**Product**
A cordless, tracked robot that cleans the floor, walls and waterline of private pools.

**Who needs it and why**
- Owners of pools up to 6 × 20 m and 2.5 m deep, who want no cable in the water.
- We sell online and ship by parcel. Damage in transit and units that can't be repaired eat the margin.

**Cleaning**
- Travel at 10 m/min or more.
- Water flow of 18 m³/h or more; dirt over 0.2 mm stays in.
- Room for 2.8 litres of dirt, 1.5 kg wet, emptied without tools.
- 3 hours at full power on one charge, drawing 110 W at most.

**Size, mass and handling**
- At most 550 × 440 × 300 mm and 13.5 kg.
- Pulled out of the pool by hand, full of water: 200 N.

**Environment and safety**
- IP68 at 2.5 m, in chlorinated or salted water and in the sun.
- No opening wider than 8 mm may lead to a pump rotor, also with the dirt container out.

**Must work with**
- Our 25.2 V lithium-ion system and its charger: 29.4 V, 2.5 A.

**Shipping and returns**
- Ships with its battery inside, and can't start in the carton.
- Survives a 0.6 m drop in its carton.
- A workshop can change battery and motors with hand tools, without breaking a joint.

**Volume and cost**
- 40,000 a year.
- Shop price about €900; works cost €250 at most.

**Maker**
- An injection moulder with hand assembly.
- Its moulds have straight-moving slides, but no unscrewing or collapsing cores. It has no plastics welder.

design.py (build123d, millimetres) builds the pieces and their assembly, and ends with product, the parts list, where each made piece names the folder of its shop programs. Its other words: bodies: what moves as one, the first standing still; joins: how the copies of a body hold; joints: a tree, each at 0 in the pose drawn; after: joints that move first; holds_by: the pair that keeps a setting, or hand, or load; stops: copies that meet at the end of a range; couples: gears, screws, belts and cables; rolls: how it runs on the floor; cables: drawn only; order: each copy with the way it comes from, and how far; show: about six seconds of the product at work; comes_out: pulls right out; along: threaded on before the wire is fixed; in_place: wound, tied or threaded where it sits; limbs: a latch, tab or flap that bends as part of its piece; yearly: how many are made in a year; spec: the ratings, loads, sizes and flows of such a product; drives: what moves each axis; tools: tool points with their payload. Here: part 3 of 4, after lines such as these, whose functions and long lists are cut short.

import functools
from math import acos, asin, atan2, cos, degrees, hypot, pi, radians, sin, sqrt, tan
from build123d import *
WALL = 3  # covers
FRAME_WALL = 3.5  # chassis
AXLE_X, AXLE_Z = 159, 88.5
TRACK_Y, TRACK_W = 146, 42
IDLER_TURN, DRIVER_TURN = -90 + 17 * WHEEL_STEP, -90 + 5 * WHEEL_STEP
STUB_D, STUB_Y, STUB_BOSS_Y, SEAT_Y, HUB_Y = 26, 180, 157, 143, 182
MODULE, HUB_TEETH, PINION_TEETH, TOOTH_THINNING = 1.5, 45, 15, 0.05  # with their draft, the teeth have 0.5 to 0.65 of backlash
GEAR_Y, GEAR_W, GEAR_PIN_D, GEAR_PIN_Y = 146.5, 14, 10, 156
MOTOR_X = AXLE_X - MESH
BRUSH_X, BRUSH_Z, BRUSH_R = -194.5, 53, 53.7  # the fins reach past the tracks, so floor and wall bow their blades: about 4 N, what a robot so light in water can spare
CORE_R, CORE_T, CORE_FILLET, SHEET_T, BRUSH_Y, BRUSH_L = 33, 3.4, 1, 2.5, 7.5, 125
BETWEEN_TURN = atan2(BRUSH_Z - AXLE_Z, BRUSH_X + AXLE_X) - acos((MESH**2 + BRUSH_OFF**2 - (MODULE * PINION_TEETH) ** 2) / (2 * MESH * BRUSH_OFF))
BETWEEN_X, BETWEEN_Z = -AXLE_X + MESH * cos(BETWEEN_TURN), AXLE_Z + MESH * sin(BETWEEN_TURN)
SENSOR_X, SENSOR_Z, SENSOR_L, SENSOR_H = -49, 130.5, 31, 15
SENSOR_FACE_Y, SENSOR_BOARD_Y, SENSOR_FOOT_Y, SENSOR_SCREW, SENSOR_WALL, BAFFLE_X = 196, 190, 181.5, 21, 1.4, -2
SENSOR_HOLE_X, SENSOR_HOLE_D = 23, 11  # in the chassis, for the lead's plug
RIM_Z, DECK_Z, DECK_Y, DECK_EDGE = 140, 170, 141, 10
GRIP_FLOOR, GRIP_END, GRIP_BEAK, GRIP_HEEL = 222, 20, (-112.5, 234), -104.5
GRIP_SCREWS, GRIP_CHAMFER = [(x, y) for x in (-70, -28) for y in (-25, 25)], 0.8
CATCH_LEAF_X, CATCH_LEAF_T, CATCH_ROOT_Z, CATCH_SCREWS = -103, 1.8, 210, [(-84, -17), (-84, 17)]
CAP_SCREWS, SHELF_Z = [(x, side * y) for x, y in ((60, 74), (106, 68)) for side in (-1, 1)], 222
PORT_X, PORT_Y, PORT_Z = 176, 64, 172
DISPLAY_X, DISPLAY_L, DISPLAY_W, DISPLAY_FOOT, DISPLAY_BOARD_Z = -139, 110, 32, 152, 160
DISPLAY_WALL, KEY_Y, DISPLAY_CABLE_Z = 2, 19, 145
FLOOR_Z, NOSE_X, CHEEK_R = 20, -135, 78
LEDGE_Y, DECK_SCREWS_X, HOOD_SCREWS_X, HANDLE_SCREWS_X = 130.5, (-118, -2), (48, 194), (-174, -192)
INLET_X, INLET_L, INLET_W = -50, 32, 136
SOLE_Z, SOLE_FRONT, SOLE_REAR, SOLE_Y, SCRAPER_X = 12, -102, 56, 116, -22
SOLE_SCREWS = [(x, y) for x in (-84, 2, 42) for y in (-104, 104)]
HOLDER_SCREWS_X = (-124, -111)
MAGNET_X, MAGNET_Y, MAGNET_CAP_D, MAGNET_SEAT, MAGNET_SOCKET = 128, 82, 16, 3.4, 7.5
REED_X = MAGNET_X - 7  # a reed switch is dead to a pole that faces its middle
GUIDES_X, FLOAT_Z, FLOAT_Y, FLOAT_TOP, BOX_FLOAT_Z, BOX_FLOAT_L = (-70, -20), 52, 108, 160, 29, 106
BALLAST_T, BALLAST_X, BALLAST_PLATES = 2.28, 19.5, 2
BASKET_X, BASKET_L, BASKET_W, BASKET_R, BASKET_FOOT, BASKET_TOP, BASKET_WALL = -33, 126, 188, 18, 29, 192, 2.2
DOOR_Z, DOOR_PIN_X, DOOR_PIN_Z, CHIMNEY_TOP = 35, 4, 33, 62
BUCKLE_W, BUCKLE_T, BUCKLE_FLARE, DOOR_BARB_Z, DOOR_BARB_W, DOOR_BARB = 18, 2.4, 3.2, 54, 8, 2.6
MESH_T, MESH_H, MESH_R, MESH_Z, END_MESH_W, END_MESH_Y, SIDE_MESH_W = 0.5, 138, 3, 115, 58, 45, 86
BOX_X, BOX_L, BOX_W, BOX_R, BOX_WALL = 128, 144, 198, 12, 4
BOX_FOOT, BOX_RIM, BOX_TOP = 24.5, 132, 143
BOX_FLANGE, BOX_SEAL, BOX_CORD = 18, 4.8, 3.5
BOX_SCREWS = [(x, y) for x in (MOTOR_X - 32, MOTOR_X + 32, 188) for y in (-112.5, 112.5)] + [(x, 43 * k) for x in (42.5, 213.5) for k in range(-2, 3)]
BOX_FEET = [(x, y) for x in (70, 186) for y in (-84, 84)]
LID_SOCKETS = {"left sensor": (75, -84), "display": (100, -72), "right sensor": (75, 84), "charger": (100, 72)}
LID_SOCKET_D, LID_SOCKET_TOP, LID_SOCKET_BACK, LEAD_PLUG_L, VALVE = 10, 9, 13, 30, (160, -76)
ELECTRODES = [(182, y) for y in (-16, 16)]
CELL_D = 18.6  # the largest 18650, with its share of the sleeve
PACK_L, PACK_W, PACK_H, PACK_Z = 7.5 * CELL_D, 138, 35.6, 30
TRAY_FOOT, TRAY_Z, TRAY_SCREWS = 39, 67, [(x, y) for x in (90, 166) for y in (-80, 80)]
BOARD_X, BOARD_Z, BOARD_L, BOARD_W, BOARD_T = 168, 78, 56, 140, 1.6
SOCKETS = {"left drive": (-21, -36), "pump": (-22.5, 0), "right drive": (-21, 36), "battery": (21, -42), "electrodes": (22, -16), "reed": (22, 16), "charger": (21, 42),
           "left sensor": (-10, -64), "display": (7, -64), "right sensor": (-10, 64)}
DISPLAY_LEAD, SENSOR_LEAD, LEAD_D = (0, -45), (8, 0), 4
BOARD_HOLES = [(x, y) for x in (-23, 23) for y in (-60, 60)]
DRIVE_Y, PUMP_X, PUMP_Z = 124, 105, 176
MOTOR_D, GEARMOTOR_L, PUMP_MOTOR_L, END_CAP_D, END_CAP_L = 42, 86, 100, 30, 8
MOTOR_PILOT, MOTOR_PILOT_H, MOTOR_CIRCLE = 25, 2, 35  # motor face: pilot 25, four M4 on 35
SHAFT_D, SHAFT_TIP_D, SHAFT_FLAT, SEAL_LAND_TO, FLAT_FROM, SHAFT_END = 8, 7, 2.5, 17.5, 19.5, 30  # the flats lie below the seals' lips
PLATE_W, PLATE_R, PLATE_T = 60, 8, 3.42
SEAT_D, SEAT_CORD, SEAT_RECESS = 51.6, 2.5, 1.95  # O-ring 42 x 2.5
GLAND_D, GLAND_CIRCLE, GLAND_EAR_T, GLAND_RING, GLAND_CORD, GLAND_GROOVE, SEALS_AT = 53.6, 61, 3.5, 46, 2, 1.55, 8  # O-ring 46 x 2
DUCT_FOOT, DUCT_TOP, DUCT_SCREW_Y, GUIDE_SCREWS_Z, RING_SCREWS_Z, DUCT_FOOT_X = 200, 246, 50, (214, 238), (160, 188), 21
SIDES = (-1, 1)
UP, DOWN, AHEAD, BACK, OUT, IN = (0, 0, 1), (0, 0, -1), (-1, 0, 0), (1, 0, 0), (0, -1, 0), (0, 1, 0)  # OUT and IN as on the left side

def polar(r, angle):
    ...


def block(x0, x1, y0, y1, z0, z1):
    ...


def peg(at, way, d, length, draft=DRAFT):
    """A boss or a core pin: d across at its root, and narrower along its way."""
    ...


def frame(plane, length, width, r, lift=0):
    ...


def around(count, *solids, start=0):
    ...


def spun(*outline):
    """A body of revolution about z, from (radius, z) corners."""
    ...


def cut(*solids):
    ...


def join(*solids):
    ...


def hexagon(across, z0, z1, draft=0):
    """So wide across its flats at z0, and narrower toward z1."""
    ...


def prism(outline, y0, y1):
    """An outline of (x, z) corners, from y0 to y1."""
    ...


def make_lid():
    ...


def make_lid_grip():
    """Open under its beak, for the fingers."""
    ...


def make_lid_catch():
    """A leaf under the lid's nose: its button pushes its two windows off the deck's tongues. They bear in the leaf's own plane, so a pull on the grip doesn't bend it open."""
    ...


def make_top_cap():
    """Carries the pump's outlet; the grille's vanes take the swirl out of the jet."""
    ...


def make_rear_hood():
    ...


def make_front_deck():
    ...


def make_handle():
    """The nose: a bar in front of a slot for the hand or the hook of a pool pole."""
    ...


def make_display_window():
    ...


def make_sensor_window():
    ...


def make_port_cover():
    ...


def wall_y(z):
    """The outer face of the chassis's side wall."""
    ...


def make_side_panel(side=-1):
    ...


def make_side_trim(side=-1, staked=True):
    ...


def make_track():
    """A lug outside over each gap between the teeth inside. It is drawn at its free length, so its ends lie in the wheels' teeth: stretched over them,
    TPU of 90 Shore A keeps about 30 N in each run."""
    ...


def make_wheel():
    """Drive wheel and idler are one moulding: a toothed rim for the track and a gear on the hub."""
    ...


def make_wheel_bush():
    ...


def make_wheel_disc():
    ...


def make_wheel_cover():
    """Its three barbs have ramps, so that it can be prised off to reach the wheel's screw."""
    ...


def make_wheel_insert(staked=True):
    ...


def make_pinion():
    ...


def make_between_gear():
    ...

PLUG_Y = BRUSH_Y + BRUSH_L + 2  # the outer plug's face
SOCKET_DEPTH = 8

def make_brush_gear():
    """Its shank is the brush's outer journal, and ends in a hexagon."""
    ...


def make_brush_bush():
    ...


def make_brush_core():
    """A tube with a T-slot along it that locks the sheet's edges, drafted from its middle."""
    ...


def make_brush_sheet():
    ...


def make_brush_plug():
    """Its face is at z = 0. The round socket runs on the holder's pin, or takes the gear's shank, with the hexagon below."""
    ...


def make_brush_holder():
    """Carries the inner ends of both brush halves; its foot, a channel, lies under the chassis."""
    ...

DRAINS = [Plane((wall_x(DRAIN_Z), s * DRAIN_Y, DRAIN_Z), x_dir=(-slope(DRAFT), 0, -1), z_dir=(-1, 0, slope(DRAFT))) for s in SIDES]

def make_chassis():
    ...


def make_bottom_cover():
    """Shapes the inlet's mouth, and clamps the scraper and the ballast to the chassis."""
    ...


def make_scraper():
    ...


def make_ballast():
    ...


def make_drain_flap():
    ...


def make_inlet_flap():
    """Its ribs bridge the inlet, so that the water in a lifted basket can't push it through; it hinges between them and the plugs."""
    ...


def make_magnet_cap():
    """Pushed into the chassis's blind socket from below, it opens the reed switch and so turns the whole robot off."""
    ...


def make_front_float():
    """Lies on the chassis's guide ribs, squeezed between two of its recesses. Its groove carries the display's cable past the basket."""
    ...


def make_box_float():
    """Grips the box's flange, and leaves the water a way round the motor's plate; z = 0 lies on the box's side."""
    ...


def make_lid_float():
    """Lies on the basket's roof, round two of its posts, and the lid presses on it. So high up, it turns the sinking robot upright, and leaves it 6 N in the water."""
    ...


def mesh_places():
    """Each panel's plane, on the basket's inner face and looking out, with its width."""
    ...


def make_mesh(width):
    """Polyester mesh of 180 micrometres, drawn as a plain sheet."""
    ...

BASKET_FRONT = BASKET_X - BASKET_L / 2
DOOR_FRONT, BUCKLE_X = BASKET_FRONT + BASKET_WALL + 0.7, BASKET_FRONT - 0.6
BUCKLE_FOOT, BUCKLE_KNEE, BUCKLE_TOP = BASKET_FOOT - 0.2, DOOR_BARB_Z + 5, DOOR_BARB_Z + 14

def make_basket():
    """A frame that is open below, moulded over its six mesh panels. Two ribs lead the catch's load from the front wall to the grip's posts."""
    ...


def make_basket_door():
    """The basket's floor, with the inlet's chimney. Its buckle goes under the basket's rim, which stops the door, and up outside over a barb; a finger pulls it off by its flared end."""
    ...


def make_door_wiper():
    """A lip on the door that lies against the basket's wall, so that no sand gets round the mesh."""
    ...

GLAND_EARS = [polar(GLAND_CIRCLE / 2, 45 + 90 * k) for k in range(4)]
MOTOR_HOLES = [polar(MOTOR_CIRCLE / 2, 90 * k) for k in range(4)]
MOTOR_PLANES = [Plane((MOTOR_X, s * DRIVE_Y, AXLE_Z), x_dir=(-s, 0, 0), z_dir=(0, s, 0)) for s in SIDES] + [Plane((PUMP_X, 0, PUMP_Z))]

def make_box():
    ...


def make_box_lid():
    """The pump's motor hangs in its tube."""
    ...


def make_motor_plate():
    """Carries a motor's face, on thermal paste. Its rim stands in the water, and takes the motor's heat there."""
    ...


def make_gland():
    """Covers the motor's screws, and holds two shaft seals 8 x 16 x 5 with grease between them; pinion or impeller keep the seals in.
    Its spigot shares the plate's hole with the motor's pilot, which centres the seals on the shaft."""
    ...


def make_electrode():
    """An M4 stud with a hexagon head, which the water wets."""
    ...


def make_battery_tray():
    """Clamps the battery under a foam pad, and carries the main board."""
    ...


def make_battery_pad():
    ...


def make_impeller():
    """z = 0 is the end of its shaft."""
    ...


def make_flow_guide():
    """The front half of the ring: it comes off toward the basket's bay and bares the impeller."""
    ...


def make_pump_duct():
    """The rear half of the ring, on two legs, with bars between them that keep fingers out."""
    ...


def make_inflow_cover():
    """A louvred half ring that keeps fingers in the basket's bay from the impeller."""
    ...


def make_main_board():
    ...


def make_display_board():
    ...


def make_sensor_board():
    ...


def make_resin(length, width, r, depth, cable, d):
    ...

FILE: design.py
# ---------------------------------------------------------------- bought parts


def make_screw(d, length, tapping=True):
    """Pan head with a cross recess: ISO 7049 for plastics, or ISO 7045."""
    head, high = (1.9 * d, 0.83 * d) if tapping else {3: (5.6, 2.4), 4: (8, 3.1)}[d]
    tip, point = (0.1 * d, 0.8 * d) if tapping else (0.38 * d, 0.12 * d)
    with BuildPart() as screw:
        with BuildSketch(Plane.XZ):
            with BuildLine():
                side = Polyline((0, high), (0, -length), (tip, -length), (d / 2, point - length), (d / 2, 0), (head / 2, 0), (head / 2, 0.46 * high))
                ThreePointArc(side @ 1, (0.42 * head, 0.8 * high), (0.25 * head, high))
                Line((0.25 * head, high), (0, high))
            make_face()
        revolve(axis=Axis.Z)
        slot = prism([(-0.3 * head, high), (-0.1 * head, 0.3 * high), (0.1 * head, 0.3 * high), (0.3 * head, high)], -0.11 * d, 0.11 * d)
        cut(slot, slot.rotate(Axis.Z, 90))
    return screw.part


def make_ring(bore, outside, height):
    with BuildPart() as ring:
        with BuildSketch():
            Circle(outside / 2)
            if bore:
                Circle(bore / 2, mode=Mode.SUBTRACT)
        extrude(amount=height)
    return ring.part


def make_nut(d, across, height):
    with BuildPart() as nut:
        join(hexagon(across, 0, height))
        cut(peg((0, 0, 0), UP, d, height, 0))
    return nut.part


def make_o_ring(bore, cord):
    with BuildPart() as ring:
        Torus((bore + cord) / 2, cord / 2)
    return ring.part


def make_box_seal():
    """An O-ring as it lies in the box's groove."""
    path = frame(Plane.XY, BOX_L + 2 * BOX_SEAL, BOX_W + 2 * BOX_SEAL, BOX_R + BOX_SEAL)
    with BuildPart() as ring:
        with BuildSketch(Plane(path @ 0, z_dir=path % 0)):
            Circle(BOX_CORD / 2)
        sweep(path=path)
    return ring.part


def make_shaft_seal():
    """DIN 3760, 8 x 16 x 5; its lip looks toward +z, the water."""
    with BuildPart() as seal:
        join(spun((4.6, 0), (8.1, 0), (8.1, 5), (7, 5), (7, 1.2), (5.5, 1.2), (5.3, 4.2), (4.4, 4.2), (3.85, 3.3), (4.6, 1.6)))
    return seal.part


MOTOR_THREADS = [{"male": False, "d": 4, "pitch": 0.7, "from": [x, y, 0], "to": [x, y, -8]} for x, y in MOTOR_HOLES]
SHAFT_THREADS = [{"male": False, "d": 3, "pitch": 0.5, "from": [0, 0, SHAFT_END], "to": [0, 0, SHAFT_END - 7.5]}]


def make_motor(length, joint_at):
    """Its lead leaves the narrow end cap, and so passes the seat's bore."""
    r, back = MOTOR_D / 2, END_CAP_L - length
    with BuildPart() as motor:
        join(spun((4.05, MOTOR_PILOT_H), (MOTOR_PILOT / 2, MOTOR_PILOT_H), (MOTOR_PILOT / 2, 0), (r, 0), (r, -joint_at), (r - 0.6, -joint_at), (r - 0.6, -joint_at - 1.5), (r, -joint_at - 1.5),
                  (r, back + 1), (r - 1, back), (END_CAP_D / 2, back), (END_CAP_D / 2, -length), (0, -length), (0, -14), (4.05, -14)))
        cut(*(peg((x, y, 0), DOWN, 4, 8, 0) for x, y in MOTOR_HOLES))
    return motor.part


def make_motor_shaft():
    """The motor's own shaft, in its two ball bearings. A cone leads the seals' lips from the thinner, flatted end onto the polished land."""
    r, tip = SHAFT_D / 2, SHAFT_TIP_D / 2
    with BuildPart() as shaft:
        join(spun((0, -13.9), (r, -13.9), (r, SEAL_LAND_TO), (tip, FLAT_FROM), (tip, SHAFT_END - 0.5), (tip - 0.5, SHAFT_END), (1.5, SHAFT_END), (1.5, SHAFT_END - 7.5), (0, SHAFT_END - 7.5)))
        cut(*around(2, block(SHAFT_FLAT, 6, -5, 5, FLAT_FROM, SHAFT_END + 1)))
    return shaft.part


def make_battery():
    """28 cells 18650 lie in two nested layers, two long, with their protection board across one end, in a shrink sleeve."""
    with BuildPart() as pack:
        with BuildSketch(Plane.XZ):
            for layer in range(2):
                with Locations(*(((k - 3 + 0.5 * layer - 0.25) * CELL_D, CELL_D / 2 + layer * (PACK_H - CELL_D)) for k in range(7))):
                    Circle(CELL_D / 2)
            with Locations((0, PACK_H / 2)):
                Rectangle(PACK_L - 6, PACK_H - 8)
        extrude(amount=PACK_W / 2, both=True)
    return pack.part


def make_lid_socket():
    """M8 connector, IEC 61076-2-104. It goes into the lid from inside, with its leads on; z = 0 is the lid's top."""
    r = LID_SOCKET_D / 2
    with BuildPart() as socket:
        join(hexagon(13, -BOX_WALL - 4, -BOX_WALL), spun((0, -LID_SOCKET_BACK), (r, -LID_SOCKET_BACK), (r, LID_SOCKET_TOP), (4, LID_SOCKET_TOP), (4, LID_SOCKET_TOP - 8), (0, LID_SOCKET_TOP - 8)))
    return socket.part


def make_lead_plug():
    """M8 connector, IEC 61076-2-104; z = 0 lies on its socket's mouth."""
    with BuildPart() as plug:
        join(spun((0, -7), (3.6, -7), (4, -6.6), (4, 0), (5, 0), (5, 9), (4, 9), (4, 10), (4.7, 10), (4.7, 22), (3, 24), (2.6, LEAD_PLUG_L), (0, LEAD_PLUG_L)))
    return plug.part


def make_relief_valve():
    with BuildPart() as valve:
        join(hexagon(17, 0, 4), spun((0, -11), (6, -11), (6, 4), (8, 4), (8, 8), (7, 9), (0, 9)))
    return valve.part


def make_grommet():
    """z = 0 is the outer face of the chassis's wall."""
    bore, r, lip = LEAD_D / 2 + 0.05, SENSOR_HOLE_D / 2 + 0.1, SENSOR_HOLE_D / 2 + 1.5
    with BuildPart() as grommet:
        join(spun((bore, 1.5), (lip, 1.5), (lip, 0), (r, 0), (r, -FRAME_WALL), (lip - 0.5, -FRAME_WALL), (r - 0.5, -FRAME_WALL - 2), (bore, -FRAME_WALL - 2)))
    return grommet.part


def make_baffle():
    with BuildPart() as foam:
        Box(3, SENSOR_H - 2 * SENSOR_WALL - 2.4, SENSOR_FACE_Y - SENSOR_WALL - SENSOR_BOARD_Y + 0.3, align=(Align.CENTER, Align.CENTER, Align.MIN))
    return foam.part


def make_charging_port():
    with BuildPart() as port:
        join(spun((0, -12), (6, -12), (6, 0), (8.5, 0), (8.5, 2), (6, 2), (6, 7), (4.5, 7), (4.5, 1), (0, 1)), *(peg((0, y, 0), UP, 1.5, 6, 0) for y in (-2, 2)))
    return port.part


TERMINAL_T, TERMINAL_REACH, TERMINAL_L = 0.8, 8, 9


def make_ring_terminal():
    """Its crimp barrel is bent down."""
    with BuildPart() as terminal:
        join(peg((0, 0, 0), DOWN, 8, TERMINAL_T, 0), block(0, TERMINAL_REACH, -1.5, 1.5, -TERMINAL_T, 0), peg((TERMINAL_REACH, 0, 0), DOWN, 3.4, TERMINAL_L, 0))
        cut(peg((0, 0, 0), DOWN, 4.3, TERMINAL_T, 0))
    return terminal.part


def make_desiccant():
    with BuildPart() as bag:
        Box(56, 22, TRAY_FOOT - BOX_FOOT - BOX_WALL, align=(Align.CENTER, Align.CENTER, Align.MIN))
        fillet(bag.edges(), 4)
    return bag.part


# ---------------------------------------------------------------- where the copies stand


def on_side(side, x, z, turn=0):
    """An axis across the robot; side -1 is the left. turn is as seen from the left."""
    return Plane((x, 0, z), x_dir=(-side, 0, 0), z_dir=(0, side, 0)).location * Rot(Z=turn if side < 0 else 180 - turn)


def facing(at, way):
    return Plane(at, z_dir=way).location


def meshed(turn, toward, ratio):
    """How a pinion is turned that meshes with a gear at turn, from which it lies toward that angle."""
    return toward + 180 + (toward - turn) * ratio + 180 / PINION_TEETH


RATIO = HUB_TEETH / PINION_TEETH
PINION_TURN = meshed(DRIVER_TURN, 180, RATIO)
BETWEEN_GEAR_TURN = meshed(IDLER_TURN, degrees(BETWEEN_TURN), RATIO)
BRUSH_GEAR_TURN = meshed(BETWEEN_GEAR_TURN, degrees(atan2(BRUSH_Z - BETWEEN_Z, BRUSH_X - BETWEEN_X)), 1)
AXLES = [(s, x, turn) for s in SIDES for x, turn in ((-AXLE_X, IDLER_TURN), (AXLE_X, DRIVER_TURN))]
STUBS = [on_side(s, x, AXLE_Z) for s, x, _ in AXLES]

WHEELS = [on_side(s, x, AXLE_Z, turn) for s, x, turn in AXLES]
PANELS = [on_side(s, 0, 0) for s in SIDES]
SENSORS = [Pos(0, s * SENSOR_FOOT_Y) * on_side(s, SENSOR_X, SENSOR_Z) for s in SIDES]
BETWEENS = [on_side(s, BETWEEN_X, BETWEEN_Z, BETWEEN_GEAR_TURN) for s in SIDES]
BRUSHES = [on_side(s, BRUSH_X, BRUSH_Z, BRUSH_GEAR_TURN) for s in SIDES]
PINIONS = [on_side(s, MOTOR_X, AXLE_Z, PINION_TURN) for s in SIDES]
MOTORS = [p.location for p in MOTOR_PLANES]
SHAFTS = [p * Pos(Z=DRIVE_Y) for p in PINIONS] + MOTORS[2:]
PLUGS = [Pos(x, y, BOX_TOP) for x, y in LID_SOCKETS.values()]
DISPLAY, PUMP, PORT = Pos(DISPLAY_X, 0, DISPLAY_FOOT), Pos(PUMP_X, 0), Pos(PORT_X, PORT_Y, PORT_Z)
BOX_FLOOR, LID_UNDER = BOX_FOOT + BOX_WALL, BOX_TOP - BOX_WALL
MESHES = mesh_places()

if __name__ == "__main__":
    wheel, wheel_cover, wheel_insert, wheel_bush, wheel_disc = make_wheel(), make_wheel_cover(), make_wheel_insert(), make_wheel_bush(), make_wheel_disc()
    track, pinion, between_gear, brush_gear, brush_bush = make_track(), make_pinion(), make_between_gear(), make_brush_gear(), make_brush_bush()
    brush_core, brush_sheet, brush_plug = make_brush_core(), make_brush_sheet(), make_brush_plug()
    gland, motor_plate, shaft_seal, motor_shaft, gearmotor = make_gland(), make_motor_plate(), make_shaft_seal(), make_motor_shaft(), make_motor(GEARMOTOR_L, 46)
    gland_seal, seat_seal, lid_socket, lead_plug, grommet = make_o_ring(GLAND_RING, GLAND_CORD), make_o_ring(MOTOR_D, SEAT_CORD), make_lid_socket(), make_lead_plug(), make_grommet()
    sensor_window, sensor_board, baffle, electrode = make_sensor_window(), make_sensor_board(), make_baffle(), make_electrode()
    sensor_resin = make_resin(SENSOR_L - 2.85, SENSOR_H - 2.85, 0.8, SENSOR_BOARD_Y - SENSOR_FOOT_Y - BOARD_T, SENSOR_LEAD, LEAD_D)
    display_resin = make_resin(DISPLAY_W - 4.05, DISPLAY_L - 4.05, 6, DISPLAY_BOARD_Z - DISPLAY_FOOT, DISPLAY_LEAD, LEAD_D)
    end_mesh, side_mesh, drain_flap, ballast = make_mesh(END_MESH_W), make_mesh(SIDE_MESH_W), make_drain_flap(), make_ballast()
    front_float, box_float, battery_pad = make_front_float(), make_box_float(), make_battery_pad()
    st29x9, st35x13, st35x16, st35x22, st42x13, st42x16, st42x19 = (make_screw(*size) for size in ((2.9, 9.5), (3.5, 13), (3.5, 16), (3.5, 22), (4.2, 13), (4.2, 16), (4.2, 19)))
    m3x8, m4x10, washer, pin = make_screw(3, 8, False), make_screw(4, 10, False), make_ring(4.3, 12, 1), make_ring(0, 3, 12)
    m4_nut, m10_nut, m12_nut = make_nut(4, 7, 3.2), make_nut(10, 16, 5), make_nut(12, 18, 6)
    small_seal, terminal, key_pad = make_o_ring(4, 1.5), make_ring_terminal(), make_ring(0, 7, DECK_Z - DISPLAY_WALL - DISPLAY_BOARD_Z - BOARD_T + 0.3)
    assembly = Compound(children=[
        make_chassis(),  # Chassis-1
        make_bottom_cover(),  # Bottom cover-1
        Pos(SCRAPER_X, 0, FLOOR_Z) * make_scraper(),  # Scraper-1
        *[Pos(BALLAST_X, 0, FLOOR_Z - (k + 1) * BALLAST_T) * ballast for k in range(BALLAST_PLATES)],  # Ballast plate
        *[facing((x, y, FLOOR_Z - WALL), DOWN) * st42x13 for x, y in SOLE_SCREWS],  # Bottom screw
        *[plane.location * drain_flap for plane in DRAINS],  # Drain flap
        Pos(MAGNET_X, MAGNET_Y, FLOOR_Z - 6) * make_magnet_cap(),  # Magnetic cap-1
        Pos(MAGNET_X, MAGNET_Y, FLOOR_Z - 6 + MAGNET_SEAT) * make_ring(0, 10, 3),  # Magnet-1
        *[Pos(0, s * FLOAT_Y) * on_side(s, sum(DECK_SCREWS_X) / 2, (FLOAT_Z + FLOAT_TOP) / 2, 90 + 90 * s) * front_float for s in SIDES],  # Front float
        *[Pos(0, s * (BOX_W / 2 + BOX_WALL)) * on_side(s, MOTOR_X, 0, 90 + 90 * s) * box_float for s in SIDES],  # Box float
        make_front_deck(),  # Front deck-1
        make_handle(),  # Handle-1
        make_rear_hood(),  # Rear hood-1
        make_top_cap(),  # Top cap-1
        *[facing((x, s * LEDGE_Y, RIM_Z - FRAME_WALL), DOWN) * st42x16 for x in DECK_SCREWS_X for s in SIDES],  # Deck screw
        *[facing((x, s * LEDGE_Y, RIM_Z - FRAME_WALL), DOWN) * st42x13 for x in HOOD_SCREWS_X for s in SIDES],  # Hood screw
        *[facing((x, s * LEDGE_Y, RIM_Z - FRAME_WALL), DOWN) * st42x16 for x in HANDLE_SCREWS_X for s in SIDES],  # Handle screw
        *[facing((x, y, SHELF_Z), DOWN) * st35x13 for x, y in CAP_SCREWS],  # Cap screw
        DISPLAY * make_display_window(),  # Display window-1
        Pos(DISPLAY_X, 0, DISPLAY_BOARD_Z) * make_display_board(),  # Display board-1
        *[Pos(DISPLAY_X, s * KEY_Y, DISPLAY_BOARD_Z + BOARD_T) * key_pad for s in SIDES],  # Key pad
        DISPLAY * display_resin,  # Display resin-1
        *[DISPLAY * facing((0, s * (DISPLAY_L / 2 + 7), 0), DOWN) * st35x13 for s in SIDES],  # Display screw
        PORT * make_charging_port(),  # Charging port-1
        PORT * Pos(Z=-WALL - 6) * m12_nut,  # Port nut-1
        PORT * make_port_cover(),  # Port cover-1
        make_lid(),  # Lid-1
        make_lid_grip(),  # Lid grip-1
        make_lid_catch(),  # Lid catch-1
        make_basket(),  # Basket-1
        make_lid_float(),  # Lid float-1
        *[plane.location * end_mesh for plane, width in MESHES if width == END_MESH_W],  # End mesh
        *[plane.location * side_mesh for plane, width in MESHES if width == SIDE_MESH_W],  # Side mesh
        *[facing((x, y, GRIP_FLOOR - 2 * WALL), DOWN) * st42x19 for x, y in GRIP_SCREWS],  # Lid screw
        *[Pos(x, y, CATCH_ROOT_Z + 2.4) * st35x13 for x, y in CATCH_SCREWS],  # Catch screw
        make_basket_door(),  # Basket door-1
        Pos(INLET_X, 0, CHIMNEY_TOP) * Rot(X=180) * make_inlet_flap(),  # Inlet flap-1
        Pos(BASKET_X, 0, DOOR_Z + BASKET_WALL) * Rot(X=180) * make_door_wiper(),  # Door wiper-1
        *[facing((DOOR_PIN_X, s * (BASKET_W / 2 + 2), DOOR_PIN_Z), (0, -s, 0)) * pin for s in SIDES],  # Door pin
        PANELS[0] * make_side_panel(-1),  # Left side panel-1
        PANELS[1] * make_side_panel(1),  # Right side panel-1
        PANELS[0] * make_side_trim(-1),  # Left trim-1
        PANELS[1] * make_side_trim(1),  # Right trim-1
        *[p * sensor_window for p in SENSORS],  # Sensor window
        *[p * Pos(Z=SENSOR_BOARD_Y - SENSOR_FOOT_Y - BOARD_T) * sensor_board for p in SENSORS],  # Sensor board
        *[p * Pos(BAFFLE_X, 0, SENSOR_BOARD_Y - SENSOR_FOOT_Y) * baffle for p in SENSORS],  # Light baffle
        *[p * sensor_resin for p in SENSORS],  # Sensor resin
        *[facing((SENSOR_HOLE_X, s * wall_y(SENSOR_Z), SENSOR_Z), (0, s, 0)) * grommet for s in SIDES],  # Grommet
        *[p * facing((s * SENSOR_SCREW, 0, 0), DOWN) * st29x9 for p in SENSORS for s in SIDES],  # Sensor screw
        *[on_side(s, 0, AXLE_Z, 90 + 90 * s) * Pos(Z=TRACK_Y + TRACK_W / 2) * track for s in SIDES],  # Track
        *[p * wheel for p in WHEELS],  # Wheel
        *[p * wheel_cover for p in WHEELS],  # Wheel cover
        *[p * wheel_insert for p in WHEELS],  # Wheel insert
        *[p * wheel_bush for p in STUBS],  # Wheel bush
        *[p * wheel_disc for p in STUBS],  # Wheel disc
        *[p * Pos(Z=STUB_BOSS_Y + 3) * st42x16 for p in STUBS],  # Wheel screw
        *[p * pinion for p in PINIONS],  # Pinion
        *[p * between_gear for p in BETWEENS],  # Intermediate gear
        *[p * Pos(Z=GEAR_PIN_Y) * washer for p in BETWEENS],  # Gear washer
        *[p * Pos(Z=GEAR_PIN_Y + 1) * st42x16 for p in BETWEENS],  # Gear screw
        *[p * brush_gear for p in BRUSHES],  # Brush gear
        *[p * Pos(Z=PLUG_Y - SOCKET_DEPTH + 2.5) * st35x22 for p in BRUSHES],  # Brush screw
        *[on_side(s, BRUSH_X, BRUSH_Z) * brush_bush for s in SIDES],  # Brush bush
        *[p * Pos(Z=BRUSH_Y + BRUSH_L / 2) * brush_core for p in BRUSHES],  # Brush core
        *[p * Pos(Z=BRUSH_Y + BRUSH_L / 2) * brush_sheet for p in BRUSHES],  # Brush sheet
        *[p * end * brush_plug for p in BRUSHES for end in (Pos(Z=PLUG_Y), Pos(Z=BRUSH_Y - 2) * Rot(X=180))],  # Brush plug
        make_brush_holder(),  # Brush holder-1
        *[facing((x, 0, FLOOR_Z - 3), DOWN) * st42x13 for x in HOLDER_SCREWS_X],  # Holder screw
        make_box(),  # Sealed box-1
        make_box_lid(),  # Box lid-1
        Pos(BOX_X, 0, BOX_RIM - 0.28 * BOX_CORD) * make_box_seal(),  # Box seal-1
        *[Pos(x, y, BOX_RIM + BOX_WALL) * st35x13 for x, y in BOX_SCREWS],  # Box screw
        *[facing((x, y, FLOOR_Z), DOWN) * st42x13 for x, y in BOX_FEET],  # Foot screw
        *[p * gearmotor for p in MOTORS[:2]],  # Gearmotor
        *[p * motor_shaft for p in SHAFTS[:2]],  # Gearmotor output
        MOTORS[2] * make_motor(PUMP_MOTOR_L, 9),  # Pump motor-1
        SHAFTS[2] * motor_shaft,  # Pump rotor-1
        *[p * motor_plate for p in MOTORS],  # Motor plate
        *[p * Pos(x, y, PLATE_T) * m4x10 for p in MOTORS for x, y in MOTOR_HOLES],  # Motor screw
        *[p * Pos(Z=-SEAT_RECESS / 2) * seat_seal for p in MOTORS],  # Seat seal
        *[p * Pos(Z=SHAFT_END + WALL) * m3x8 for p in SHAFTS],  # Shaft screw
        *[p * gland for p in MOTORS],  # Gland
        *[p * Pos(Z=PLATE_T + GLAND_GROOVE / 2) * gland_seal for p in MOTORS],  # Gland seal
        *[p * Pos(Z=SEALS_AT + 5 * k) * shaft_seal for p in MOTORS for k in range(2)],  # Shaft seal
        *[p * Pos(x, y, PLATE_T + GLAND_EAR_T) * st35x16 for p in MOTORS for x, y in GLAND_EARS],  # Gland screw
        Pos(BOX_X, 0, PACK_Z) * make_battery(),  # Battery-1
        *[Pos(BOX_X, 0, z) * battery_pad for z in (BOX_FLOOR - 0.25, PACK_Z + PACK_H - 0.3)],  # Battery pad
        make_battery_tray(),  # Battery tray-1
        *[Pos(x, y, TRAY_FOOT + WALL) * st35x13 for x, y in TRAY_SCREWS],  # Tray screw
        Pos(BOARD_X, 0, BOARD_Z) * make_main_board(),  # Main board-1
        *[Pos(BOARD_X + x, y, BOARD_Z + BOARD_T) * st29x9 for x, y in BOARD_HOLES],  # Board screw
        facing((REED_X - 12, MAGNET_Y, BOX_FLOOR + 2.6), BACK) * make_ring(0, 5.2, 24),  # Reed switch-1
        Pos(MAGNET_X, -MAGNET_Y, BOX_FLOOR) * make_desiccant(),  # Desiccant-1
        *[p * lid_socket for p in PLUGS[:3]],  # Signal socket
        PLUGS[3] * lid_socket,  # Charge socket-1
        *[p * m10_nut for p in PLUGS],  # Socket nut
        *[p * Pos(Z=LID_SOCKET_TOP) * lead_plug for p in PLUGS[:3]],  # Signal plug
        PLUGS[3] * Pos(Z=LID_SOCKET_TOP) * lead_plug,  # Charge plug-1
        Pos(*VALVE, BOX_TOP) * make_relief_valve(),  # Relief valve-1
        Pos(*VALVE, LID_UNDER - 6) * m12_nut,  # Valve nut-1
        *[Pos(x, y, BOX_TOP) * electrode for x, y in ELECTRODES],  # Electrode
        *[Pos(x, y, BOX_TOP - 0.57) * small_seal for x, y in ELECTRODES],  # Electrode seal
        *[Pos(x, y, LID_UNDER) * terminal for x, y in ELECTRODES],  # Ring terminal
        *[Pos(x, y, LID_UNDER - TERMINAL_T - 3.2) * m4_nut for x, y in ELECTRODES],  # Electrode nut
        SHAFTS[2] * Pos(Z=SHAFT_END) * make_impeller(),  # Impeller-1
        PUMP * make_pump_duct(),  # Pump duct-1
        PUMP * make_flow_guide(),  # Flow guide-1
        PUMP * make_inflow_cover(),  # Inflow ring cover-1
        *[PUMP * Pos(DUCT_FOOT_X, s * DUCT_SCREW_Y, BOX_TOP + 13) * st35x13 for s in SIDES],  # Duct screw
        *[PUMP * facing((-3, s * DUCT_SCREW_Y, z), AHEAD) * st35x13 for z in GUIDE_SCREWS_Z + RING_SCREWS_Z for s in SIDES],  # Guide screw
    ])


# ---------------------------------------------------------------- product


def copies(name, *numbers):
    return [f"{name}-{n}" for n in numbers]


def first(name, count):
    return copies(name, *range(1, count + 1))


def made(folder, material, finish, **more):
    return {"folder": folder, "material": material, "finish": finish, **more}


def put(names, way=UP, travel=40, **more):
    return {"put": [names] if isinstance(names, str) else names, "from": list(way), "travel": travel, **more}


def group(name, base, *steps):
    return {"group": name, "steps": [{"put": [base]}, *steps]}


def cable(d, *points, finish="black rubber"):
    return {"d": d, "finish": finish, "through": [["chassis", list(at), list(Vector(way).normalized())] for at, way in points]}


def socket(name, y=0):
    return BOARD_X + SOCKETS[name][0], SOCKETS[name][1] + y, BOARD_Z + BOARD_T


def lid_lead(name, *loop):
    """From the main board to a socket in the lid, with a loop that lets the lid be lifted by 100 to plug it in."""
    x, y, z = socket(name)
    return cable(LEAD_D, ((x, y, z), UP), ((x, y, z + 18), UP), *loop, ((*LID_SOCKETS[name], BOX_TOP - LID_SOCKET_BACK), UP))


def sensor_loop(s):
    return ((139, s * 62, 116), AHEAD), ((88, s * 58, 114), AHEAD), ((70, s * 56, 96), DOWN), ((69, s * 70, 80), (0, s, 0)), ((75, s * 84, 100), UP)


def inner_loop(s):
    return ((157, s * 49, 117), (-1, -0.3 * s, 0)), ((82, s * 43, 117), AHEAD), ((64, s * 57, 119), (0, s, 0)), ((84, s * 72, 115), BACK)


def plug_end(name):
    return (*LID_SOCKETS[name], BOX_TOP + LID_SOCKET_TOP + LEAD_PLUG_L), UP


def sensor_cable(s, name):
    lead = (SENSOR_X + SENSOR_LEAD[0], s * (SENSOR_BOARD_Y - BOARD_T), SENSOR_Z)
    return cable(LEAD_D, plug_end(name), ((61, s * 90, 197), (-0.9, s * 0.4, 0)), ((45, s * 98, 178), (-0.25, s * 0.15, -1)), ((36, s * 105, 152), (-0.45, s * 0.25, -0.85)), ((25, s * 118, 134), (-0.3, s * 0.8, -0.5)),
                 ((SENSOR_HOLE_X, s * 134, SENSOR_Z), (0, s, 0)), ((SENSOR_HOLE_X, s * 143, SENSOR_Z), (0, s, 0)), ((SENSOR_HOLE_X - 18, s * 161, SENSOR_Z), AHEAD),
                 ((lead[0] + 18, s * 161, SENSOR_Z), AHEAD), ((lead[0], s * (SENSOR_FOOT_Y - 2), SENSOR_Z), (0, s, 0)), (lead, (0, s, 0)))


def drive_cable(s, name):
    (x, y, z), (u, v) = socket(name), polar(END_CAP_D / 2, 65)
    return cable(3.5, ((MOTOR_X + u, s * (DRIVE_Y - GEARMOTOR_L + END_CAP_L / 2), AXLE_Z + v), (u, 0, v)), ((x - 13, s * 38, 111), (1, -0.2 * s, 0)), ((x, y, z + 17), DOWN), ((x, y, z), DOWN))


def electrode_wire(k):
    (x, y), end = ELECTRODES[k > 0], socket("electrodes", k)
    return cable(1.6, ((x + TERMINAL_REACH, y, LID_UNDER - TERMINAL_L), DOWN), ((178, 0.7 * y, 120), (-1, -0.4 * k, 0)), ((146, -9 + k, 120 + k), (-1, -0.2, 0)), ((133 - k, -19, 114 + k), (0, -0.7, -0.7)),
                 ((146, -26 - k, 103 + k), BACK), ((180, end[1] - 2, 103 + k), BACK), ((*end[:2], 92), DOWN), (end, DOWN), finish="blue plastic")


def wheel_parts(n):
    return [f"{name}-{n}" for name in ("Wheel", "Wheel cover", "Wheel insert")]


def motor_steps(n, motor, shaft):
    """A motor is built up with its plate and gland, and goes into its seat as one."""
    way, back, four = tuple(MOTOR_PLANES[n - 1].z_dir), tuple(-MOTOR_PLANES[n - 1].z_dir), range(4 * n - 3, 4 * n + 1)
    gland = group(f"gland {n}", f"Gland-{n}", put(f"Shaft seal-{2 * n - 1}", way), put(f"Shaft seal-{2 * n}", way), put(f"Gland seal-{n}", back))
    unit = group(f"motor {n}", f"Motor plate-{n}", put([motor, shaft], back), put(copies("Motor screw", *four), way), put(f"Seat seal-{n}", back, 110), gland, put(f"@gland {n}", way))
    return [unit, put(f"@motor {n}", way, 110), put(copies("Gland screw", *four), way)]


def roller_steps(n, s):
    return [group(f"roller {n}", f"Brush core-{n}", put(f"Brush sheet-{n}", (0, s, 0), BRUSH_L + 5), put(f"Brush plug-{2 * n - 1}", (0, s, 0)), put(f"Brush plug-{2 * n}", (0, -s, 0))),
            put(f"@roller {n}", (0, s, 0))]


def side_steps(n, s, name):
    """Gears, wheels, track and covers of one side."""
    way, back, wheels = (0, s, 0), (0, -s, 0), (2 * n - 1, 2 * n)
    steps = [put(f"{piece}-{n}", way, 60) for piece in ("Brush bush", "Brush gear", "Brush screw", "Intermediate gear", "Gear washer", "Gear screw", "Pinion", "Shaft screw")]
    steps += [put(copies(piece, *wheels), way, 60) for piece in ("Wheel bush", "Wheel", "Wheel disc", "Wheel screw")] + [put(f"Track-{n}", way, 60)]
    steps += [put(f"Grommet-{n}", way), group(f"eye {n}", f"Sensor board-{n}", put(f"Light baffle-{n}", way)),
              group(f"sensor {n}", f"Sensor window-{n}", put(f"@eye {n}", back), {"put": [f"Sensor resin-{n}"], "in_place": "poured"}),
              group(f"panel {n}", f"{name} side panel-1", put(f"{name} trim-1", way), put(f"@sensor {n}", back, 70), put(copies("Sensor screw", *wheels), back)), put(f"@panel {n}", way, 80)]
    for w in wheels:
        steps += [group(f"cover {w}", f"Wheel cover-{w}", put(f"Wheel insert-{w}", way)), put(f"@cover {w}", way, 50)]
    return steps


BLACK, GLOSS, BLUE, GREY, WHITE = "#1b1c1f plastic", "#0b0c0f plastic", "#0c94d4 plastic", "#4b4f55 plastic", "#e8e6df plastic"
GEARMOTOR = "brushless DC gear motor 24 V 15 W, 42 mm, 45:1, 70 rpm, 1.2 N m (2.4 peak), with Hall sensors and a long polished 316 shaft"
PUMP_MOTOR = "brushless motor 24 V 80 W, 42 mm, 3000 rpm, 0.25 N m (0.4 peak), with a long polished 316 shaft"
RESIN = {"bought": "polyurethane potting resin", "material": "polyurethane", "finish": "black rubber"}
SCREWS = {"TAPPING 2.9x9.5": ("Sensor", "Board"), "TAPPING 3.5x13": ("Cap", "Display", "Catch", "Box", "Tray", "Duct", "Guide"), "TAPPING 3.5x16": ("Gland",), "TAPPING 3.5x22": ("Brush",),
          "TAPPING 4.2x13": ("Bottom", "Hood", "Holder", "Foot"), "TAPPING 4.2x16": ("Deck", "Handle", "Wheel", "Gear"), "TAPPING 4.2x19": ("Lid",),
          "ISO7045 M3x8": ("Shaft",), "ISO7045 M4x10": ("Motor",)}  # the metric ones go in with thread lock
STAINLESS = {"material": "stainless steel 316", "finish": "stainless steel"}
LID_SOCKET = {**STAINLESS, "grams": 9, "threads": [{"male": True, "d": LID_SOCKET_D, "pitch": 0.75, "from": [0, 0, LID_SOCKET_TOP], "to": [0, 0, -BOX_WALL]},
                                                                                    {"male": False, "d": 8, "pitch": 1, "from": [0, 0, LID_SOCKET_TOP], "to": [0, 0, LID_SOCKET_TOP - 8]}]}
LEAD_PLUG = {"material": "TPU", "finish": BLACK, "grams": 5, "threads": [{"male": True, "d": 8, "pitch": 1, "from": [0, 0, 0], "to": [0, 0, -7]}]}
EACH_SIDE = [(1, -1, "left"), (2, 1, "right")]
ACROSS, LIFT, LID_CATCH, DOOR_CATCH = [0, 1, 0], 190, 4.5, 7

product = {
    "name": "Cordless tracked pool cleaner",
    "yearly": 40000,
    "pieces": {
        "Chassis": made("chassis", "ABS", BLACK),
        "Bottom cover": made("bottom_cover", "ABS", BLACK),
        "Scraper": made("scraper", "silicone", "dark grey rubber"),
        "Ballast plate": made("ballast_plate", "stainless steel 316", "stainless steel"),
        "Drain flap": made("drain_flap", "rubber EPDM", "black rubber"),
        "Magnetic cap": made("magnetic_cap", "TPE", "dark grey rubber"),
        "Front float": made("front_float", "foam", "light grey foam"),
        "Box float": made("box_float", "foam", "light grey foam"),
        "Lid float": made("lid_float", "foam", "light grey foam"),
        "Front deck": made("front_deck", "ASA", GLOSS),
        "Handle": made("handle", "PP-GF30", BLACK),
        "Rear hood": made("rear_hood", "ASA", GLOSS),
        "Top cap": made("top_cap", "ASA", GLOSS),
        "Display window": made("display_window", "PC", "clear"),
        "Display board": made("display_board", "FR4", "green"),
        "Port cover": made("port_cover", "silicone", "black rubber"),
        "Lid": made("lid", "ASA", GLOSS),
        "Lid grip": made("lid_grip", "ASA", GLOSS),
        "Lid catch": made("lid_catch", "acetal (POM)", BLUE),
        "Basket": made("basket", "PP", GREY),
        "End mesh": made("end_mesh", "fabric", "white fabric"),
        "Side mesh": made("side_mesh", "fabric", "white fabric"),
        "Basket door": made("basket_door", "PP", GREY),
        "Inlet flap": made("inlet_flap", "silicone", "light grey rubber"),
        "Door wiper": made("door_wiper", "silicone", "light grey rubber"),
        "Left side panel": made("left_side_panel", "ASA", GLOSS),
        "Right side panel": made("right_side_panel", "ASA", GLOSS),
        "Left trim": made("left_trim", "ASA", BLUE, set=True),
        "Right trim": made("right_trim", "ASA", BLUE, set=True),
        "Sensor window": made("sensor_window", "PC", "#08060e plastic"),
        "Sensor board": made("sensor_board", "FR4", "green"),
        "Track": made("track", "TPU", "black rubber"),
        "Wheel": made("wheel", "acetal (POM)", BLACK),
        "Wheel cover": made("wheel_cover", "ASA", GLOSS),
        "Wheel insert": made("wheel_insert", "ASA", BLUE, set=True),
        "Wheel bush": made("wheel_bush", "HDPE", WHITE),
        "Wheel disc": made("wheel_disc", "acetal (POM)", WHITE),
        "Pinion": made("pinion", "PBT-GF30", GREY),
        "Intermediate gear": made("intermediate_gear", "acetal (POM)", WHITE),
        "Brush gear": made("brush_gear", "acetal (POM)", WHITE),
        "Brush bush": made("brush_bush", "HDPE", WHITE),
        "Brush core": made("brush_core", "ABS", BLACK),
        "Brush sheet": made("brush_sheet", "rubber EPDM", "#0a7fa6 rubber"),
        "Brush plug": made("brush_plug", "acetal (POM)", BLACK),
        "Brush holder": made("brush_holder", "PBT-GF30", BLACK),
        "Sealed box": made("sealed_box", "PC-ABS V0", GREY),
        "Box lid": made("box_lid", "PC-ABS V0", GREY),
        "Motor plate": made("motor_plate", "aluminium 5052-H32", "anodised aluminium"),
        "Gland": made("gland", "PBT-GF30", BLACK),
        "Battery pad": made("battery_pad", "foam", "black foam"),
        "Battery tray": made("battery_tray", "PC-ABS V0", WHITE),
        "Main board": made("main_board", "FR4", "green"),
        "Electrode": made("electrode", "stainless steel 316", "stainless steel"),
        "Impeller": made("impeller", "PP-GF30", GREY),
        "Pump duct": made("pump_duct", "ABS", BLACK),
        "Flow guide": made("flow_guide", "ABS", BLACK),
        "Inflow ring cover": made("inflow_ring_cover", "ABS", BLACK),
        "Gearmotor": {"bought": GEARMOTOR, "grams": 510, "finish": "aluminium", "threads": MOTOR_THREADS},
        "Gearmotor output": {"bought": GEARMOTOR, **STAINLESS, "threads": SHAFT_THREADS},
        "Pump motor": {"bought": PUMP_MOTOR, "grams": 700, "finish": "aluminium", "threads": MOTOR_THREADS},
        "Pump rotor": {"bought": PUMP_MOTOR, **STAINLESS, "threads": SHAFT_THREADS},
        "Battery": {"bought": "lithium-ion battery pack 7S4P 18650, 25.2 V 14 Ah, with protection board and thermistor", "grams": 1600, "finish": "#2458b8 plastic"},
        "Shaft seal": {"bought": "rotary shaft lip seal DIN 3760 8x16x5 NBR, with a stainless spring", "material": "rubber NBR", "finish": "black rubber"},
        "Gland seal": {"bought": "ORING 46x2", "material": "rubber EPDM"},
        "Seat seal": {"bought": "ORING 42x2.5", "material": "rubber EPDM"},
        "Electrode seal": {"bought": "ORING 4x1.5", "material": "rubber EPDM"},
        "Box seal": {"bought": "O-ring 218 x 3.5 EPDM", "material": "rubber EPDM", "finish": "black rubber"},
        "Signal socket": {"bought": "panel socket M8 IP68, four-pole, 30 V 3 A, rear-mounted, with sealing ring and lead", **LID_SOCKET},
        "Charge socket": {"bought": "panel socket M8 IP68, three-pole, 60 V 4 A, rear-mounted, with sealing ring and lead", **LID_SOCKET},
        "Socket nut": {"bought": "ISO4035 M10x0.75", **STAINLESS},
        "Signal plug": {"bought": "plug M8 IP68, four-pole, moulded on its lead", **LEAD_PLUG},
        "Charge plug": {"bought": "plug M8 IP68, three-pole, moulded on its lead", **LEAD_PLUG},
        "Grommet": {"bought": "split grommet for an 11 hole and a 4 cable", "material": "rubber EPDM", "finish": "black rubber"},
        "Relief valve": {"bought": "battery box relief valve M12x1.5 IP68, opens outward at 0.3 bar, with sealing ring", "material": "PA6", "finish": BLACK, "grams": 4,
                         "threads": [{"male": True, "d": 12, "pitch": 1.5, "from": [0, 0, 0], "to": [0, 0, -11]}]},  # the box is leak-tested through its hole
        "Valve nut": {"bought": "ISO4035 M12x1.5", **STAINLESS},
        "Light baffle": {"bought": "black foam strip 3 x 6.5, self-adhesive", "material": "foam", "finish": "black foam"},
        "Charging port": {"bought": "two-pole panel socket M12 IP68, 30 V 4 A, with moulded-on lead", "material": "PA6", "finish": BLACK, "grams": 6, "threads": [{"male": True, "d": 12, "pitch": 1.5, "from": [0, 0, 0], "to": [0, 0, -12]}]},
        "Port nut": {"bought": "ISO4035 M12x1.5", **STAINLESS},
        "Ring terminal": {"bought": "crimp ring terminal M4 DIN 46234, angled", "material": "copper", "finish": "tin", "grams": 1},
        "Key pad": {"bought": "conductive foam pad 7 x 9, self-adhesive", "material": "foam", "finish": "dark grey foam"},
        "Electrode nut": {"bought": "ISO4032 M4", **STAINLESS},
        "Gear washer": {"bought": "large washer ISO 7093 M4, 4.3 x 12 x 1", **STAINLESS},
        "Door pin": {"bought": "half-length taper grooved pin ISO 8745 3x12", **STAINLESS},
        "Magnet": {"bought": "MAGNET 10x3"},
        "Reed switch": {"bought": "reed switch in a 5 x 24 barrel, normally closed, with leads", "material": "PA6", "finish": BLACK, "grams": 2},
        "Desiccant": {"bought": "silica gel bag 10 g", "material": "fabric", "finish": "white fabric", "grams": 10},
        "Display resin": {**RESIN, "grams": 25},
        "Sensor resin": {**RESIN, "grams": 3},
        **{f"{use} screw": {"bought": size, **STAINLESS} for size, uses in SCREWS.items() for use in uses},
    },
    "bodies": {
        "chassis": ["Chassis-1"],  # takes the tracks too, which run round it
        **{f"{side} drive wheel": wheel_parts(2 * n) for n, _, side in EACH_SIDE},
        **{f"{side} idler": wheel_parts(2 * n - 1) for n, _, side in EACH_SIDE},
        **{f"{side} pinion": [f"{name}-{n}" for name in ("Pinion", "Gearmotor output", "Shaft screw")] for n, _, side in EACH_SIDE},
        **{f"{side} intermediate gear": [f"Intermediate gear-{n}"] for n, _, side in EACH_SIDE},
        **{f"{side} brush": [*(f"Brush {part}-{n}" for part in ("core", "sheet", "gear", "screw")), *copies("Brush plug", 2 * n - 1, 2 * n)] for n, _, side in EACH_SIDE},
        "impeller": ["Impeller-1", "Pump rotor-1", "Shaft screw-3"],
        "basket": ["Basket-1", "Lid-1", "Lid grip-1", "Lid catch-1", "Lid float-1", *first("End mesh", 4), *first("Side mesh", 2), *first("Lid screw", 4), *first("Catch screw", 2)],
        "basket door": ["Basket door-1", "Inlet flap-1", "Door wiper-1", *first("Door pin", 2)],
        "magnetic cap": ["Magnetic cap-1", "Magnet-1"],
    },
    "joins": [
        *([f"Wheel insert-{n}", f"Wheel cover-{n}", "stake"] for n in range(1, 5)),
        *([f"Wheel cover-{n}", f"Wheel-{n}", "snap"] for n in range(1, 5)),
        *([f"{side} trim-1", f"{side} side panel-1", "stake"] for side in ("Left", "Right")),
        *([f"{side} side panel-1", "Chassis-1", "snap"] for side in ("Left", "Right")),
        *([f"Brush plug-{k}", f"Brush core-{(k + 1) // 2}", "press"] for k in range(1, 5)),
        *([f"Shaft seal-{k}", f"Gland-{(k + 1) // 2}", "press"] for k in range(1, 7)),
        *([mesh, "Basket-1", "overmould"] for mesh in first("End mesh", 4) + first("Side mesh", 2)),
        *([pin, "Basket door-1", "press"] for pin in first("Door pin", 2)),
        *([flap, "Chassis-1", "snap"] for flap in first("Drain flap", 2)),  # the flaps bend open with the water, and have no joint
        *([f"Sensor resin-{n}", f"Sensor window-{n}", "glue"] for n in (1, 2)),
        *([f"Light baffle-{n}", f"Sensor board-{n}", "glue"] for n in (1, 2)),
        *([grommet, "Chassis-1", "snap"] for grommet in first("Grommet", 2)),
        ["Display resin-1", "Display window-1", "glue"],
        *([key, "Display board-1", "glue"] for key in first("Key pad", 2)),
        *([rubber, "Basket door-1", "snap"] for rubber in ("Inlet flap-1", "Door wiper-1")),
        ["Port cover-1", "Charging port-1", "press"],
        ["Magnet-1", "Magnetic cap-1", "press"],
        ["Reed switch-1", "Sealed box-1", "glue"],
        ["Desiccant-1", "Sealed box-1", "glue"],  # the bag and the pads are self-adhesive
        ["Battery pad-1", "Sealed box-1", "glue"],
        ["Battery pad-2", "Battery-1", "glue"],
    ],

    "joints": [
        *({"name": f"{side} {name}", "type": "hinge", "on": "chassis", "moves": f"{side} {name}", "at": [x, s * (GEAR_Y + GEAR_W / 2), z], "axis": ACROSS}
          for _, s, side in EACH_SIDE for name, x, z in (("drive wheel", AXLE_X, AXLE_Z), ("idler", -AXLE_X, AXLE_Z), ("pinion", MOTOR_X, AXLE_Z),
                                                         ("intermediate gear", BETWEEN_X, BETWEEN_Z), ("brush", BRUSH_X, BRUSH_Z))),
        {"name": "impeller", "type": "hinge", "on": "chassis", "moves": "impeller", "at": [PUMP_X, 0, PUMP_Z + SHAFT_END], "axis": list(UP)},
        {"name": "basket", "type": "slide", "on": "chassis", "moves": "basket", "at": [BASKET_X, 0, DECK_Z], "axis": list(UP), "range": [0, LIFT], "comes_out": True, "after": {"lid catch": LID_CATCH},
         "holds_by": "hand"},  # at 0 the lid catch holds it, and a hand only when it is lifted
        {"name": "basket door", "type": "hinge", "on": "basket", "moves": "basket door", "at": [DOOR_PIN_X, 0, DOOR_PIN_Z], "axis": [0, -1, 0], "range": [0, 90],
         "after": {"lid catch": LID_CATCH, "basket": LIFT, "door catch": DOOR_CATCH}, "holds_by": ["Basket door-1", "Basket-1"]},
        {"name": "magnetic cap", "type": "slide", "on": "chassis", "moves": "magnetic cap", "at": [MAGNET_X, MAGNET_Y, FLOOR_Z], "axis": list(DOWN), "range": [0, 11], "comes_out": True,
         "holds_by": ["Magnetic cap-1", "Chassis-1"]},
    ],
    "stops": [{"joint": "basket door", "at": 90, "between": ["Basket door-1", "Basket-1"]}],
    "limbs": [
        {"name": "lid catch", "of": "Lid catch-1", "box": [[-120, -30, 150], [-98, 30, CATCH_ROOT_Z - 5]], "at": [CATCH_LEAF_X + 0.9, 0, CATCH_ROOT_Z - 5], "axis": [0, -1, 0], "range": [0, LID_CATCH]},
        {"name": "door catch", "of": "Basket door-1", "box": [[-105, -11, DOOR_PIN_Z], [BASKET_FRONT, 11, BUCKLE_TOP + 1]], "at": [BUCKLE_X - BUCKLE_T / 2, 0, DOOR_PIN_Z], "axis": [0, -1, 0], "range": [0, DOOR_CATCH]},
    ],
    "couples": [
        *({"follows": f"{side} pinion", "drive": f"{side} drive wheel", "ratio": -RATIO, "between": [f"Pinion-{n}", f"Wheel-{2 * n}"]} for n, _, side in EACH_SIDE),
        *({"follows": f"{side} idler", "drive": f"{side} drive wheel", "between": [f"Wheel-{2 * n - 1}", f"Wheel-{2 * n}"], "belt": f"Track-{n}"} for n, _, side in EACH_SIDE),
        *({"follows": f"{side} intermediate gear", "drive": f"{side} idler", "ratio": -RATIO, "between": [f"Intermediate gear-{n}", f"Wheel-{2 * n - 1}"]} for n, _, side in EACH_SIDE),
        *({"follows": f"{side} brush", "drive": f"{side} intermediate gear", "ratio": -1, "between": [f"Brush gear-{n}", f"Intermediate gear-{n}"]} for n, _, side in EACH_SIDE),
    ],
    "drives": [
        *({"joint": f"{side} drive wheel", "by": [f"Gearmotor-{n}", f"Gearmotor output-{n}"], "rated": 3, "peak": 6, "speed": 138, "brake": False} for n, _, side in EACH_SIDE),
        {"joint": "impeller", "by": ["Pump motor-1", "Pump rotor-1"], "rated": 0.25, "peak": 0.4, "speed": 18000, "brake": False},
    ],
    "tools": [{"on": "Basket-1", "at": [BASKET_X, 0, 80], "payload_kg": 1.5}],
    "rolls": {"along": list(AHEAD), "wheels": [[f"{side} {name}", f"Wheel-{2 * n - k}"] for n, _, side in EACH_SIDE for k, name in enumerate(("drive wheel", "idler"))], "driven_by": "left drive wheel"},  # the wheels roll on their tracks, and both sides drive
